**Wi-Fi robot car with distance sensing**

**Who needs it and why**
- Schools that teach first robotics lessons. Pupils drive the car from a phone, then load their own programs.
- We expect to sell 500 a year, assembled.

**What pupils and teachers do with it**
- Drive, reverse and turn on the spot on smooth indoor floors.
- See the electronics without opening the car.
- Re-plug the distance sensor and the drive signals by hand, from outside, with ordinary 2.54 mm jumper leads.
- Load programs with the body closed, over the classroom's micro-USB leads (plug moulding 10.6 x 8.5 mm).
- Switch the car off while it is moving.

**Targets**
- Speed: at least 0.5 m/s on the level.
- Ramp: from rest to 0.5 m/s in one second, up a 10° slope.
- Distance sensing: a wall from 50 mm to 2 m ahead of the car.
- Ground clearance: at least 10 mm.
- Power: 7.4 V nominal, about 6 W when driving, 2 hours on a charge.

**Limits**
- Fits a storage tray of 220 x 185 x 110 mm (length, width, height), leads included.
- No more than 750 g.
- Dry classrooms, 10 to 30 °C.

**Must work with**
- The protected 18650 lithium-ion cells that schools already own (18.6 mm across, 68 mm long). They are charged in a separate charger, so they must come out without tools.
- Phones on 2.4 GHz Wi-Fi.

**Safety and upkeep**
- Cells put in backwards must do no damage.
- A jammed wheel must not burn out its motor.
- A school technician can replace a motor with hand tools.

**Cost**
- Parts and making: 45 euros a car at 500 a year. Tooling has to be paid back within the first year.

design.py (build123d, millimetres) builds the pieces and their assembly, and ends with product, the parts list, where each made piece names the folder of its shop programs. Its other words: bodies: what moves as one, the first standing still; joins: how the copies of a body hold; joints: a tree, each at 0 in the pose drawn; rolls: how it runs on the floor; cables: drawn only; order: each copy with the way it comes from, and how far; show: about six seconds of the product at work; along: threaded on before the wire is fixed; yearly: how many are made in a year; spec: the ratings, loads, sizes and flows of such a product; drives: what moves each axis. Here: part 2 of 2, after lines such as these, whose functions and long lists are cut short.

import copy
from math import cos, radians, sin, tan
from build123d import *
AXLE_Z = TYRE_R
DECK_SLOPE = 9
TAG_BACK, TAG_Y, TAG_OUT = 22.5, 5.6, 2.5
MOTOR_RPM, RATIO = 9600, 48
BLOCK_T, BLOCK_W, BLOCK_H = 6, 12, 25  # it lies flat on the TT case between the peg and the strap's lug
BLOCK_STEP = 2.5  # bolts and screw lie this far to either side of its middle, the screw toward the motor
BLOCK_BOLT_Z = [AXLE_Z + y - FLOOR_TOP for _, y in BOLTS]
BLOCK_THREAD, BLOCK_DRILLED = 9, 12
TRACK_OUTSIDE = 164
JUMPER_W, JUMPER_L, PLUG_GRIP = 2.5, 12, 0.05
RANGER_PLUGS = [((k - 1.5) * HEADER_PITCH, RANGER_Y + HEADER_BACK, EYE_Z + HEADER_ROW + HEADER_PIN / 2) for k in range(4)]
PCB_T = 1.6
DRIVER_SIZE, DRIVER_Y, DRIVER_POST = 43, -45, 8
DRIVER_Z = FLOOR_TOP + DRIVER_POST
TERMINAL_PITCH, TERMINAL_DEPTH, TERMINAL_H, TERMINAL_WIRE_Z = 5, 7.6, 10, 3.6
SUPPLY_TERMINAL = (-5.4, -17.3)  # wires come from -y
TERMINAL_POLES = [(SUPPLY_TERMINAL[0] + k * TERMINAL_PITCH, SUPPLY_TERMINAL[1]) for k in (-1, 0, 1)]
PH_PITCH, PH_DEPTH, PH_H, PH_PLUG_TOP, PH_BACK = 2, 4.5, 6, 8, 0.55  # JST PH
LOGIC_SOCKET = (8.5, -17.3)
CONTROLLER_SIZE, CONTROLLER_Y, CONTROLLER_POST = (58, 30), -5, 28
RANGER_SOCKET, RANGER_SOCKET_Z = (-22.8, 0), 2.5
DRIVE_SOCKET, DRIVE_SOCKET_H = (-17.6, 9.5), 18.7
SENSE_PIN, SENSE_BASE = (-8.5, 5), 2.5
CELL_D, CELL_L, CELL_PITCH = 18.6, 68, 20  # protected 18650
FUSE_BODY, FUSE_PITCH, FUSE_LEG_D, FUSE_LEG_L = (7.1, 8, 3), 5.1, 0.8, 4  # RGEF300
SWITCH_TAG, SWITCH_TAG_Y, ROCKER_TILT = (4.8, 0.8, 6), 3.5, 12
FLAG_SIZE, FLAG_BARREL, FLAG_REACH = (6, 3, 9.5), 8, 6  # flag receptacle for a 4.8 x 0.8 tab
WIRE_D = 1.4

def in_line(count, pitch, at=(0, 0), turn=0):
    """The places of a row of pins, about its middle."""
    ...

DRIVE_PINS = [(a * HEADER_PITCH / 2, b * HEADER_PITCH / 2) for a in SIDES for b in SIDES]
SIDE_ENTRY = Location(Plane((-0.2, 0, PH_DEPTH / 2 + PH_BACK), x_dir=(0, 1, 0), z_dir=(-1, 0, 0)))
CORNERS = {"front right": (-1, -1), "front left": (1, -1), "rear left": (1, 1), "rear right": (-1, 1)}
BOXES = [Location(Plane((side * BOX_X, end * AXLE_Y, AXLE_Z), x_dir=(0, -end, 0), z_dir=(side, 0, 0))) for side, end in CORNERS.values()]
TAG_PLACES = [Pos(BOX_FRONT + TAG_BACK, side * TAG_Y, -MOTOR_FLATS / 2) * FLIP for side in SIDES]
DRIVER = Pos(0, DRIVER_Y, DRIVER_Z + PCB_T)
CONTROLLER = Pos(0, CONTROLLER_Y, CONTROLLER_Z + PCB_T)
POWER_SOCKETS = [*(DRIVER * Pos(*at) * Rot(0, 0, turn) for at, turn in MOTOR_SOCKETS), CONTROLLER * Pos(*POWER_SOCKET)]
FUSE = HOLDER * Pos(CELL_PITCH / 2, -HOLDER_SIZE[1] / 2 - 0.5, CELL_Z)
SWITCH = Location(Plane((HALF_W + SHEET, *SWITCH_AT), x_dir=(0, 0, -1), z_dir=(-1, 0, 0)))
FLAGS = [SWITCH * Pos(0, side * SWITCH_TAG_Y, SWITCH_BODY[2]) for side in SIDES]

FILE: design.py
# ================================================================ wiring
def lead(colour, *corners, bend=6.0):
    """One wire along straight runs whose corners are rounded as widely as the runs allow, up to bend."""
    points = [Vector(*corner) for corner in corners]
    runs = [b - a for a, b in zip(points, points[1:])]
    ways = [run.normalized() for run in runs]
    turns = [0, *(tan(radians(a.get_angle(b)) / 2) + 1e-6 for a, b in zip(ways, ways[1:])), 0]
    room = [(run.length - 1.6 * (k in (0, len(runs) - 1))) / (turns[k] + turns[k + 1]) for k, run in enumerate(runs)]
    through = [(points[0], ways[0])]
    for k in range(1, len(runs)):
        reach = min(room[k - 1], room[k], bend) * turns[k]
        for place, way in ((points[k] - ways[k - 1] * reach, ways[k - 1]), (points[k] + ways[k] * reach, ways[k])):
            if (place - through[-1][0]).length > 0.8:
                through.append((place, way))
    through.append((points[-1], ways[-1]))
    return {"d": WIRE_D, "finish": f"{COLOURS[colour]} plastic", "through": [["frame", [round(v, 2) for v in place], [round(v, 3) for v in way]] for place, way in through]}


COLOURS = {"red": "#d22a32", "black": "#1c1c1c", "brown": "#5c4a3c", "violet": "#4b2f96", "white": "#d8d8d2", "blue": "#1550b4"}
ARCH = 45
ENTRY_Z = DRIVER_Z + PCB_T + TERMINAL_WIRE_Z
FRONT_LANE = DRIVER_Y - 26
MOTOR_LANE, MOTOR_LOOP_Y, MOTOR_LOOP_Z = 30.1, -57, 41.6
BATTERY_POLE, GROUND_POLE, FIVE_VOLT_POLE = (x for x, _ in TERMINAL_POLES)


def spot(place, *local):
    return tuple((place * Pos(*local)).position)


def from_plug(bottom, rise):
    """Out of the top of a jumper plug that stands at bottom."""
    x, y, z = bottom
    return (x, y, z + JUMPER_L - 2), (x, y, z + JUMPER_L + rise)


def to_ph_plug(place, poles, k, lead_in):
    x = in_line(poles, PH_PITCH)[k][0]
    return spot(place, x, PH_BACK, PH_PLUG_TOP + lead_in), spot(place, x, PH_BACK, PH_PLUG_TOP - 2)


def to_supply(pole, side, height):
    """Round the driver's front corner on that side, into its supply terminal."""
    x, z = pole + side * 0.75, ENTRY_Z + side * 0.75
    return (side * 21, FRONT_LANE, height + side * 1.5), (x, FRONT_LANE, z), *((x, DRIVER_Y + SUPPLY_TERMINAL[1] + y, z) for y in (-3, 1))


def ranger_leads():
    socket = CONTROLLER * Pos(*RANGER_SOCKET) * SIDE_ENTRY
    ground, echo, trigger, supply = RANGER_PLUGS
    return [
        lead("brown", *from_plug(ground, 4), (-0.5, -64, 66.5), (0.5, -50, 75), (-4, -37, 77.5), (-20, -21, 73), (-35, -8, 71.8), (-43, 3, 70.5), (-48.5, 20, 68), (-47.5, 19, 56), *to_ph_plug(socket, 4, 0, 15.5), bend=ARCH),
        lead("violet", *from_plug(echo, 5), (-0.5, -63, 70), (-3, -50, 80.5), (-12, -34, 86.5), (-23, -17, 86), (-36, 0, 77), (-43.5, 10, 70), (-44, 9, 56), *to_ph_plug(socket, 4, 1, 12), bend=ARCH),
        lead("white", *from_plug(trigger, 4), (3.8, -68, 68), (2, -55, 79), (-7, -37, 86), (-20, -16, 88), (-31, -1, 83.5), (-39, 6.5, 72), (-41.5, 7, 57), *to_ph_plug(socket, 4, 2, 9.5), bend=ARCH),
        lead("blue", *from_plug(supply, 6), (5.5, -62.8, 59.3), (5.5, -62.8, 48), (32.5, -45.4, 48), (32.5, -45.4, 62), (31, -37, 79), (22, -27, 90), (7, -15, 90.5), (-11, -3, 80), (-28, 2.5, 72), (-37, 7, 60), *to_ph_plug(socket, 4, 3, 7), bend=ARCH),
    ]


def bridge_leads():
    arches = (("black", (-10, 7, 87), (2, 7, 91), (21, 6, 92), (32, 5, 82), (31, 7, 63)), ("red", (-11, 4.5, 88), (0, 4, 92.5), (17, 3, 94), (30, 3, 84), (30, 4, 61)),
              ("black", (-8, 3, 88.5), (3, 1, 95), (20, 1, 98), (32, 1.5, 86), (33, 4.2, 60)), ("red", (-7, 1, 88), (3, -1, 94.5), (20, -1, 96), (33.5, 0.5, 83), (36, 4.2, 60.5)))
    pins = [DRIVE_PINS[k] for k in (1, 0, 3, 2)]
    return [lead(colour, *from_plug(spot(CONTROLLER * Pos(*DRIVE_SOCKET), *pin, DRIVE_SOCKET_H), 3), *arch, (15 + 1.8 * k, -24, 57), (15 + 1.8 * k, -48, 47),
                 *to_ph_plug(DRIVER * Pos(*LOGIC_SOCKET), 4, k, 6.5), bend=ARCH) for k, (pin, (colour, *arch)) in enumerate(zip(pins, arches))]


def motor_leads():
    """Each pair lies in a loop over the driver, slack enough to be plugged with the floor lowered."""
    leads = []
    for box, socket, (side, end) in zip(BOXES, POWER_SOCKETS, CORNERS.values()):
        for k, (colour, place) in enumerate(zip(("red", "black"), TAG_PLACES)):
            x, y, z = spot(box * place, 0, 0, TAG_OUT - 0.7)
            up = 1 if z > AXLE_Z else -1
            level = MOTOR_LOOP_Z + up * (2.4 if end < 0 else 0.8)
            beside = [(side * MOTOR_LANE, y_past, AXLE_Z + up * 0.8) for y_past in (-8, -17)] if end > 0 else []
            over, plug = to_ph_plug(socket, 2, k, 7.5)
            leads.append(lead(colour, (x, y - 0.15, z), (side * MOTOR_LANE, y - 5, z), *beside, (side * 27, -27, level - 3), (side * 21.5, -34, level),
                              (side * 21.5, MOTOR_LOOP_Y, level), (over[0], MOTOR_LOOP_Y, level), (over[0], -40, over[2]), over, plug))
    return leads


def supply_leads():
    """The switch's two leads are slack enough to be drawn out through its cut-out."""
    power = POWER_SOCKETS[-1]
    minus, plus = spot(FUSE, -CELL_PITCH, 0, 0), spot(FUSE, FUSE_PITCH, -1.5, FUSE_LEG_D / 2)
    flag_out, flag_in = (spot(flag, FLAG_REACH - 2, 0, FLAG_BARREL) for flag in FLAGS)
    return [
        lead("red", plus, (*plus[:2], 44), (15, -9, 44), (15, -9, 24), (flag_in[0], -1, 24), (*flag_in[:2], 38), flag_in),
        lead("red", flag_out, (*flag_out[:2], 26), (6, -7, 27), (4, -12, 45), (22, -24, 46.5), (27, -36, 48.5), (25, -60, 47), *to_supply(BATTERY_POLE, 1, 41)),
        lead("black", minus, (minus[0], -8, minus[2]), (-18, -24, 46.5), (-26, -36, 48.5), (-23, -60, 47), *to_supply(GROUND_POLE, -1, 37)),
        lead("black", *to_ph_plug(power, 2, 0, 5)[::-1], (3, 16, 71), (18, 18, 73), (33, 17, 66), (31, 12, 55), (29, -34, 53.5), (27.5, -60, 44.5), *to_supply(GROUND_POLE, 1, 39), bend=ARCH),
        lead("red", *to_ph_plug(power, 2, 1, 5)[::-1], (5, 15, 70.5), (18, 16, 72), (31, 16, 66), (29, 11, 56), (26.5, -34, 54), (23, -60, 47.5), *to_supply(FIVE_VOLT_POLE, 1, 35), bend=ARCH),
        lead("red", *from_plug(spot(CONTROLLER, *SENSE_PIN, SENSE_BASE), 5.5), (-25, 0, 71), (-32, 0, 62), (-30, -16, 58), (-25, -60, 48), *to_supply(BATTERY_POLE, -1, 41), bend=ARCH),
    ]


# ================================================================ product
def copies(name, *numbers):
    return [f"{name}-{n}" for n in numbers]


def put(names, way=(0, 0, 1), travel=30):
    return {"put": names if isinstance(names, list) else [names], "from": list(way), "travel": travel}


def made(material, finish, **more):
    return {"material": material, "finish": finish, **more}


def m3_hole(start, end):
    return {"male": False, "d": 3, "pitch": 0.5, "from": list(start), "to": list(end)}


def standoff(length, grams):
    return {"bought": f"hexagon standoff M3 x {length}, female both ends", "material": "brass", "finish": "brass", "grams": grams, "threads": [m3_hole((0, 0, 0), (0, 0, length))]}


def unit(name, **parts):
    return {part.replace("_", " "): {"bought": name, "material": material, "finish": finish, "grams": grams} for part, (material, finish, grams) in parts.items()}


DOWN, LEFT, RIGHT = (0, 0, -1), (1, 0, 0), (-1, 0, 0)
CLEAR, YELLOW, WHITE, BLACK = "clear", "#d8ca0a plastic", "#f0eee6 plastic", "#1a1a1a plastic"
MADE = {
    **{name: made("PETG", CLEAR) for name in ("Floor", "Side plate", "Left side plate", "Nose plate", "Hood", "Deck")},
    "Driver board": made("FR4", "#b01c22 plastic"),
    "Controller board": made("FR4", BLACK),
    "Motor block": made("aluminium 6061-T6", "aluminium", threads=[
        *[m3_hole((-BLOCK_T / 2, -BLOCK_STEP, z), (BLOCK_T / 2, -BLOCK_STEP, z)) for z in BLOCK_BOLT_Z], m3_hole((0, BLOCK_STEP, 0), (0, BLOCK_STEP, BLOCK_THREAD))]),
}
BOUGHT = {
    **unit("DC gear motor, TT pattern, 1:48, 6 V 200 rpm, 0.078 N m and 1.2 A stalled", Gear_case=("ABS", YELLOW, 5.8), Gear_cover=("ABS", YELLOW, 5.7), Output_shaft=("acetal (POM)", WHITE, 1.2),
           Motor_can=("steel", "zinc steel", 15), Motor_cap=("PA6", WHITE, 1.5), Motor_tag=("brass", "brass", 0.02), Motor_strap=("PET", "clear", 0.5), Case_screw=("steel", "zinc steel", 0.4)),
    **unit("wheel 66 x 26 with rubber tyre, for a 5.4 x 3.6 TT shaft", Rim=("ABS", YELLOW, 12.5), Tyre=("rubber NR", "black rubber", 18.5)),
    **unit("ultrasonic ranger HC-SR04, 5 V 15 mA", Ranger_board=("FR4", "#12467e plastic", 3.2), Ranger_crystal=("steel", "steel", 0.5), Ranger_header=("PBT-GF30", BLACK, 0.3), Ranger_can=("aluminium", "aluminium", 2.1), Ranger_mesh=("steel", "blackened steel", 0.1)),
    **unit("dual H-bridge module DRV8833 with its sense pins brought out, 2.7 to 10.8 V, 1.2 A a channel, 2 A peak", Bridge_module=("FR4", "#1e6b3a plastic", 1.5)),
    **unit("screw terminal block, 5 mm pitch, 10 A", Supply_terminal=("PA6", "#2f78d2 plastic", 0.7), Terminal_clamp=("brass", "nickel", 0.7)),
    **unit("battery holder for two 18650 cells in series, with a push-out window", Cell_holder=("PP", BLACK, 14), Cell_spring=("spring steel", "nickel", 0.6), Cell_contact=("brass", "nickel", 0.4), Cell_link=("brass", "nickel", 0.3)),
    **unit("resettable fuse RGEF300, 16 V, holds 3 A, trips at 5.1 A", Fuse=("epoxy", "#d9a520 plastic", 0.5)),
    **unit("snap-in rocker switch KCD1, on-off, 6 A", Switch_body=("PA6", BLACK, 3), Switch_rocker=("PA6", "#c0281e plastic", 0.7)),
    **unit("lithium-ion cell 18650, 3.7 V 2200 mAh, with protection circuit and PTC thermistor", Cell=("steel", "#c79ad6 plastic", 44)),
    **unit("insulated flag receptacle for a 4.8 x 0.8 tab, 10 A", Flag_receptacle=("brass", "#c0281e plastic", 0.5)),
    **unit("jumper plug with socket contact, 2.54 mm, 3 A", Jumper_plug=("PA6", BLACK, 0.12)),
    **unit("jumper plug with pin contact, 2.54 mm, 3 A", Pin_plug=("PA6", BLACK, 0.12)),
    **unit("elevated socket 2 x 2, 2.54 mm, 3 A", Drive_socket=("PBT-GF30", BLACK, 0.8)),
    **unit("pin header 1 x 1, 2.54 mm, 3 A", Sense_pin=("brass", BLACK, 0.05)),
    **unit("keyed plug JST PHR-4, 2 A", Four_way_plug=("PA6", WHITE, 0.2)),
    **unit("keyed plug JST PHR-2, 2 A", Two_way_plug=("PA6", WHITE, 0.1)),
    **unit("socket JST B4B-PH-K, 2 A", Logic_socket=("PA6", WHITE, 0.2)),
    **unit("socket JST S4B-PH-K, 2 A", Ranger_socket=("PA6", WHITE, 0.2)),
    **unit("socket JST B2B-PH-K, 2 A", Power_socket=("PA6", WHITE, 0.1)),
    "Driver standoff": standoff(DRIVER_POST, 1.3),
    "Controller standoff": standoff(CONTROLLER_POST, 4.5),
    # Motor bolts and body screws have a nylon locking patch and are tightened to 0.12 N m over the patch's running torque: 200 N, 13 MPa at most on the PETG
    "Motor bolt": {"bought": "ISO7380 M3x30", "finish": "zinc steel"},
    "Body screw": {"bought": "ISO7380 M3x10", "finish": "zinc steel"},
    "Board screw": {"bought": "ISO7045 M3x6"},
    "Accessory screw": {"bought": "ISO7045 M3x10"},
    "Holder screw": {"bought": "ISO10642 M3x8", "finish": "zinc steel"},
    "Nut": {"bought": "ISO4032 M3"},
}

bodies, joins, joints, drives, gearmotors = {"frame": ["Floor-1"], "rocker": ["Switch rocker-1"]}, [], [], [], []
for n, (box, (wheel, (side, end))) in enumerate(zip(BOXES, CORNERS.items()), 1):
    pair = (2 * n - 1, 2 * n)
    bodies[wheel] = [f"Output shaft-{n}", f"Rim-{n}", f"Tyre-{n}"]
    joints.append({"name": wheel, "type": "hinge", "on": "frame", "moves": wheel, "at": spot(box, 0, 0, 0), "axis": [1, 0, 0]})
    # 0.078 N m at 1.2 A, a third of it for long; with all four stalled at once on a 7.4 V pack each gets 1.1 A, 0.07 N m.
    drives.append({"joint": wheel, "by": [f"Gear case-{n}", f"Output shaft-{n}"], "rated": 0.026, "peak": 0.078, "speed": MOTOR_RPM / RATIO * 6, "brake": False})
    joins.append([f"Rim-{n}", f"Output shaft-{n}", "press"])
    parts = [f"{name}-{n}" for name in ("Gear case", "Gear cover", "Output shaft", "Motor can", "Motor cap", "Motor strap")] + copies("Motor tag", *pair) + copies("Case screw", *pair)
    # Each gearmotor, its leads soldered on, goes in from below and then outward through the side
    gearmotors += [{"put": parts, "path": [[-side * 11, 0, 0], [0, 0, -35]]}, put(f"Motor block-{n}", DOWN, 35), put(copies("Motor bolt", *pair), (side, 0, 0), 35)]
joints.append({"name": "power switch", "type": "hinge", "on": "frame", "moves": "rocker", "at": spot(SWITCH, 0, 0, 0), "axis": [0, 0, -1], "range": [-2 * ROCKER_TILT, 0], "holds_by": ["Switch rocker-1", "Switch body-1"]})
joins += [
    # Gap-filling cement for PETG on each tab and all along the shoulders
    *[[plate, side, "glue"] for plate in ("Nose plate-1", "Hood-1", "Deck-1") for side in ("Side plate-1", "Left side plate-1")],
    *[[can, "Nose plate-1", "glue"] for can in copies("Ranger can", 1, 2)],
    # The plugs hold by their spring contacts and latch ribs, and pull off by hand
    *[[plug, "Ranger header-1", "press"] for plug in copies("Jumper plug", 1, 2, 3, 4)], ["Jumper plug-5", "Sense pin-1", "press"],
    *[[plug, "Drive socket-1", "press"] for plug in copies("Pin plug", 1, 2, 3, 4)],
    ["Four way plug-1", "Logic socket-1", "press"], ["Four way plug-2", "Ranger socket-1", "press"],
    *[[f"Two way plug-{n}", f"Power socket-{n}", "press"] for n in range(1, 6)],
    *[[flag, "Switch body-1", "press"] for flag in copies("Flag receptacle", 1, 2)],
    *[[part, "Driver board-1", "solder"] for part in ("Logic socket-1", *copies("Bridge module", 1, 2), *copies("Power socket", 1, 2, 3, 4), *copies("Terminal clamp", 1, 2, 3))],
    *[[part, "Controller board-1", "solder"] for part in ("Ranger socket-1", "Power socket-5", "Drive socket-1", "Sense pin-1")],
    *[[cell, "Cell holder-1", "snap"] for cell in copies("Cell", 1, 2)], ["Switch body-1", "Left side plate-1", "snap"],
    ["Fuse-1", "Cell contact-2", "solder"],
    ["Cell link-1", "Cell spring-2", "solder"], ["Cell link-1", "Cell contact-1", "solder"],  # riveted in the holder as it is sold
]

DECK_UP = Vector(0, sin(radians(DECK_SLOPE)), cos(radians(DECK_SLOPE)))
order = [
    {"group": "driver", "steps": [{"put": ["Driver board-1"]}, put(["Supply terminal-1", *copies("Terminal clamp", 1, 2, 3)]), put(["Logic socket-1", *copies("Bridge module", 1, 2), *copies("Power socket", 1, 2, 3, 4)])]},
    {"group": "controller", "steps": [{"put": ["Controller board-1"]}, put(["Ranger socket-1", "Power socket-5", "Drive socket-1", "Sense pin-1"])]},
    {"group": "battery box", "steps": [{"put": ["Cell holder-1", "Cell link-1", *copies("Cell spring", 1, 2), *copies("Cell contact", 1, 2)]}, put("Fuse-1", (0, -1, 0), 10)]},
    {"group": "front", "steps": [{"put": ["Nose plate-1"]}, put(["Ranger board-1", "Ranger crystal-1", "Ranger header-1", *copies("Ranger can", 1, 2), *copies("Ranger mesh", 1, 2)], (0, 1, 0)), put("Hood-1")]},
    {"group": "deck", "steps": [{"put": ["Deck-1"]}, put(copies("Accessory screw", 1, 2), DECK_UP), put(copies("Nut", 3, 4), -DECK_UP)]},
    {"group": "switch", "steps": [{"put": ["Switch body-1", "Switch rocker-1"]}, put(copies("Flag receptacle", 1, 2), RIGHT, 10)]},
    # The shell is cemented with the right side flat on the bench. Front and deck stand upright on their shoulders in it, and each is held
    # square until its cement grips; then the left side is laid on their five tabs.
    {"put": ["Side plate-1"]},
    put("@front", LEFT, 10),
    put("@deck", LEFT, 10),
    put("Left side plate-1", LEFT, 10),
    put("Accessory screw-3", RIGHT),
    put("Nut-5", LEFT, 15),
    *gearmotors,
    # The floor is wired in the open. The motor plugs go in last, with the floor 60 mm off the shell, which their slack allows.
    {"group": "wired floor", "steps": [
        {"put": ["Floor-1"]},
        put(copies("Driver standoff", 1, 2, 3, 4) + copies("Controller standoff", 1, 2, 3, 4)),
        put(copies("Board screw", *range(1, 9)), DOWN, 12),
        put("@battery box", travel=40),
        put(copies("Holder screw", 1, 2)),
        put(copies("Nut", 1, 2), DOWN, 10),
        put("@driver", travel=40),
        put(copies("Board screw", 9, 10, 11, 12)),
        put("@controller"),
        put(copies("Board screw", 13, 14, 15, 16)),
        put(["Four way plug-1", "Two way plug-5", "Jumper plug-5"]),
        put("Four way plug-2", RIGHT, 15),
        put(copies("Two way plug", 1, 2, 3, 4), travel=15)]},
    put("@wired floor", DOWN, 60),
    put(copies("Body screw", 1, 2, 3, 4), DOWN, 12),
    # The switch's leads come out through its cut-out and are pushed on before it is snapped in
    put("@switch", LEFT, 25),
    *[put([f"Rim-{n}", f"Tyre-{n}"], (side, 0, 0), 20) for n, (side, _) in enumerate(CORNERS.values(), 1)],
    *[put(plug, travel=20) for plug in copies("Jumper plug", 1, 2, 3, 4) + copies("Pin plug", 1, 2, 3, 4)],
    {"put": copies("Cell", 1, 2), "path": [[0, 0, 17], [0, 85, 0]]},
]

product = {
    "name": "Four-wheel ultrasonic robot car",
    "yearly": 500,
    "pieces": {**{name: {"folder": name.lower().replace(" ", "_"), **piece} for name, piece in MADE.items()}, **BOUGHT},
    "bodies": bodies,
    "joins": joins,
    "joints": joints,
    "drives": drives,
    "rolls": {"along": [0, -1, 0], "wheels": [[wheel, f"Tyre-{n}"] for n, wheel in enumerate(CORNERS, 1)]},
    # Battery rail: two protected 18650 cells in series, 7.4 V (8.4 V full), 0.8 A running, 5 A at most as all four motors start or reverse.
    #   Plus goes through the fuse on the holder, which guards the wiring against a short, and the rocker switch, which stops the car,
    #   to the driver's supply terminal; minus goes straight there. Behind the terminal a P-channel MOSFET (12 A) blocks cells that lie the wrong way round.
    # Motor rails: two DRV8833 modules, one for each side, give each motor a bridge of its own (1.2 A for long, 2 A peak), which limits it to 1.25 A.
    #   A red and a black lead on a JST PH plug reach each motor. The controller measures the battery and pulses the motors to 6 V at most.
    #   In each motor's lead lies a resettable fuse that holds the rated 0.5 A and trips at 1 A, so one jammed wheel is cut off by itself.
    #   A module loses 0.2 W at the rated torque, and 1.2 W for the seconds of a stall.
    # 5 V rail: SPX2920 low-dropout regulator on the driver, 0.4 A; with the pack run down to 6.4 V and all four motors stalled it still gives 4.5 V.
    #   A red and a black lead take it to the controller, and the blue lead on to the ranger (15 mA).
    # 3.3 V rail: AMS1117 on the controller, 0.2 A, for the ESP-12F Wi-Fi module, which its USB bridge resets for loading: no button is needed.
    #   A TVS array at the USB socket clamps both data lines and the socket's 5 V.
    # Signals: two red and two black leads from the controller to the driver's four inputs, two for each side; white triggers the ranger,
    #   violet is its echo, brown its ground; one red lead lets the controller measure the battery. There are no brakes or encoders.
    "cables": ranger_leads() + bridge_leads() + motor_leads() + supply_leads(),
    "order": order,
    "show": [{"move": {"roll": 240}, "seconds": 2}, {"move": {"roll": 60}, "seconds": 1.5}, {"move": {"roll": 300}, "seconds": 1.5}, {"move": {"roll": 0}, "seconds": 2}],
    "spec": {"grams": 660, "size": [TRACK_OUTSIDE, 198, None], "volts": 7.4, "watts": 6, "run_hours": 2},
}
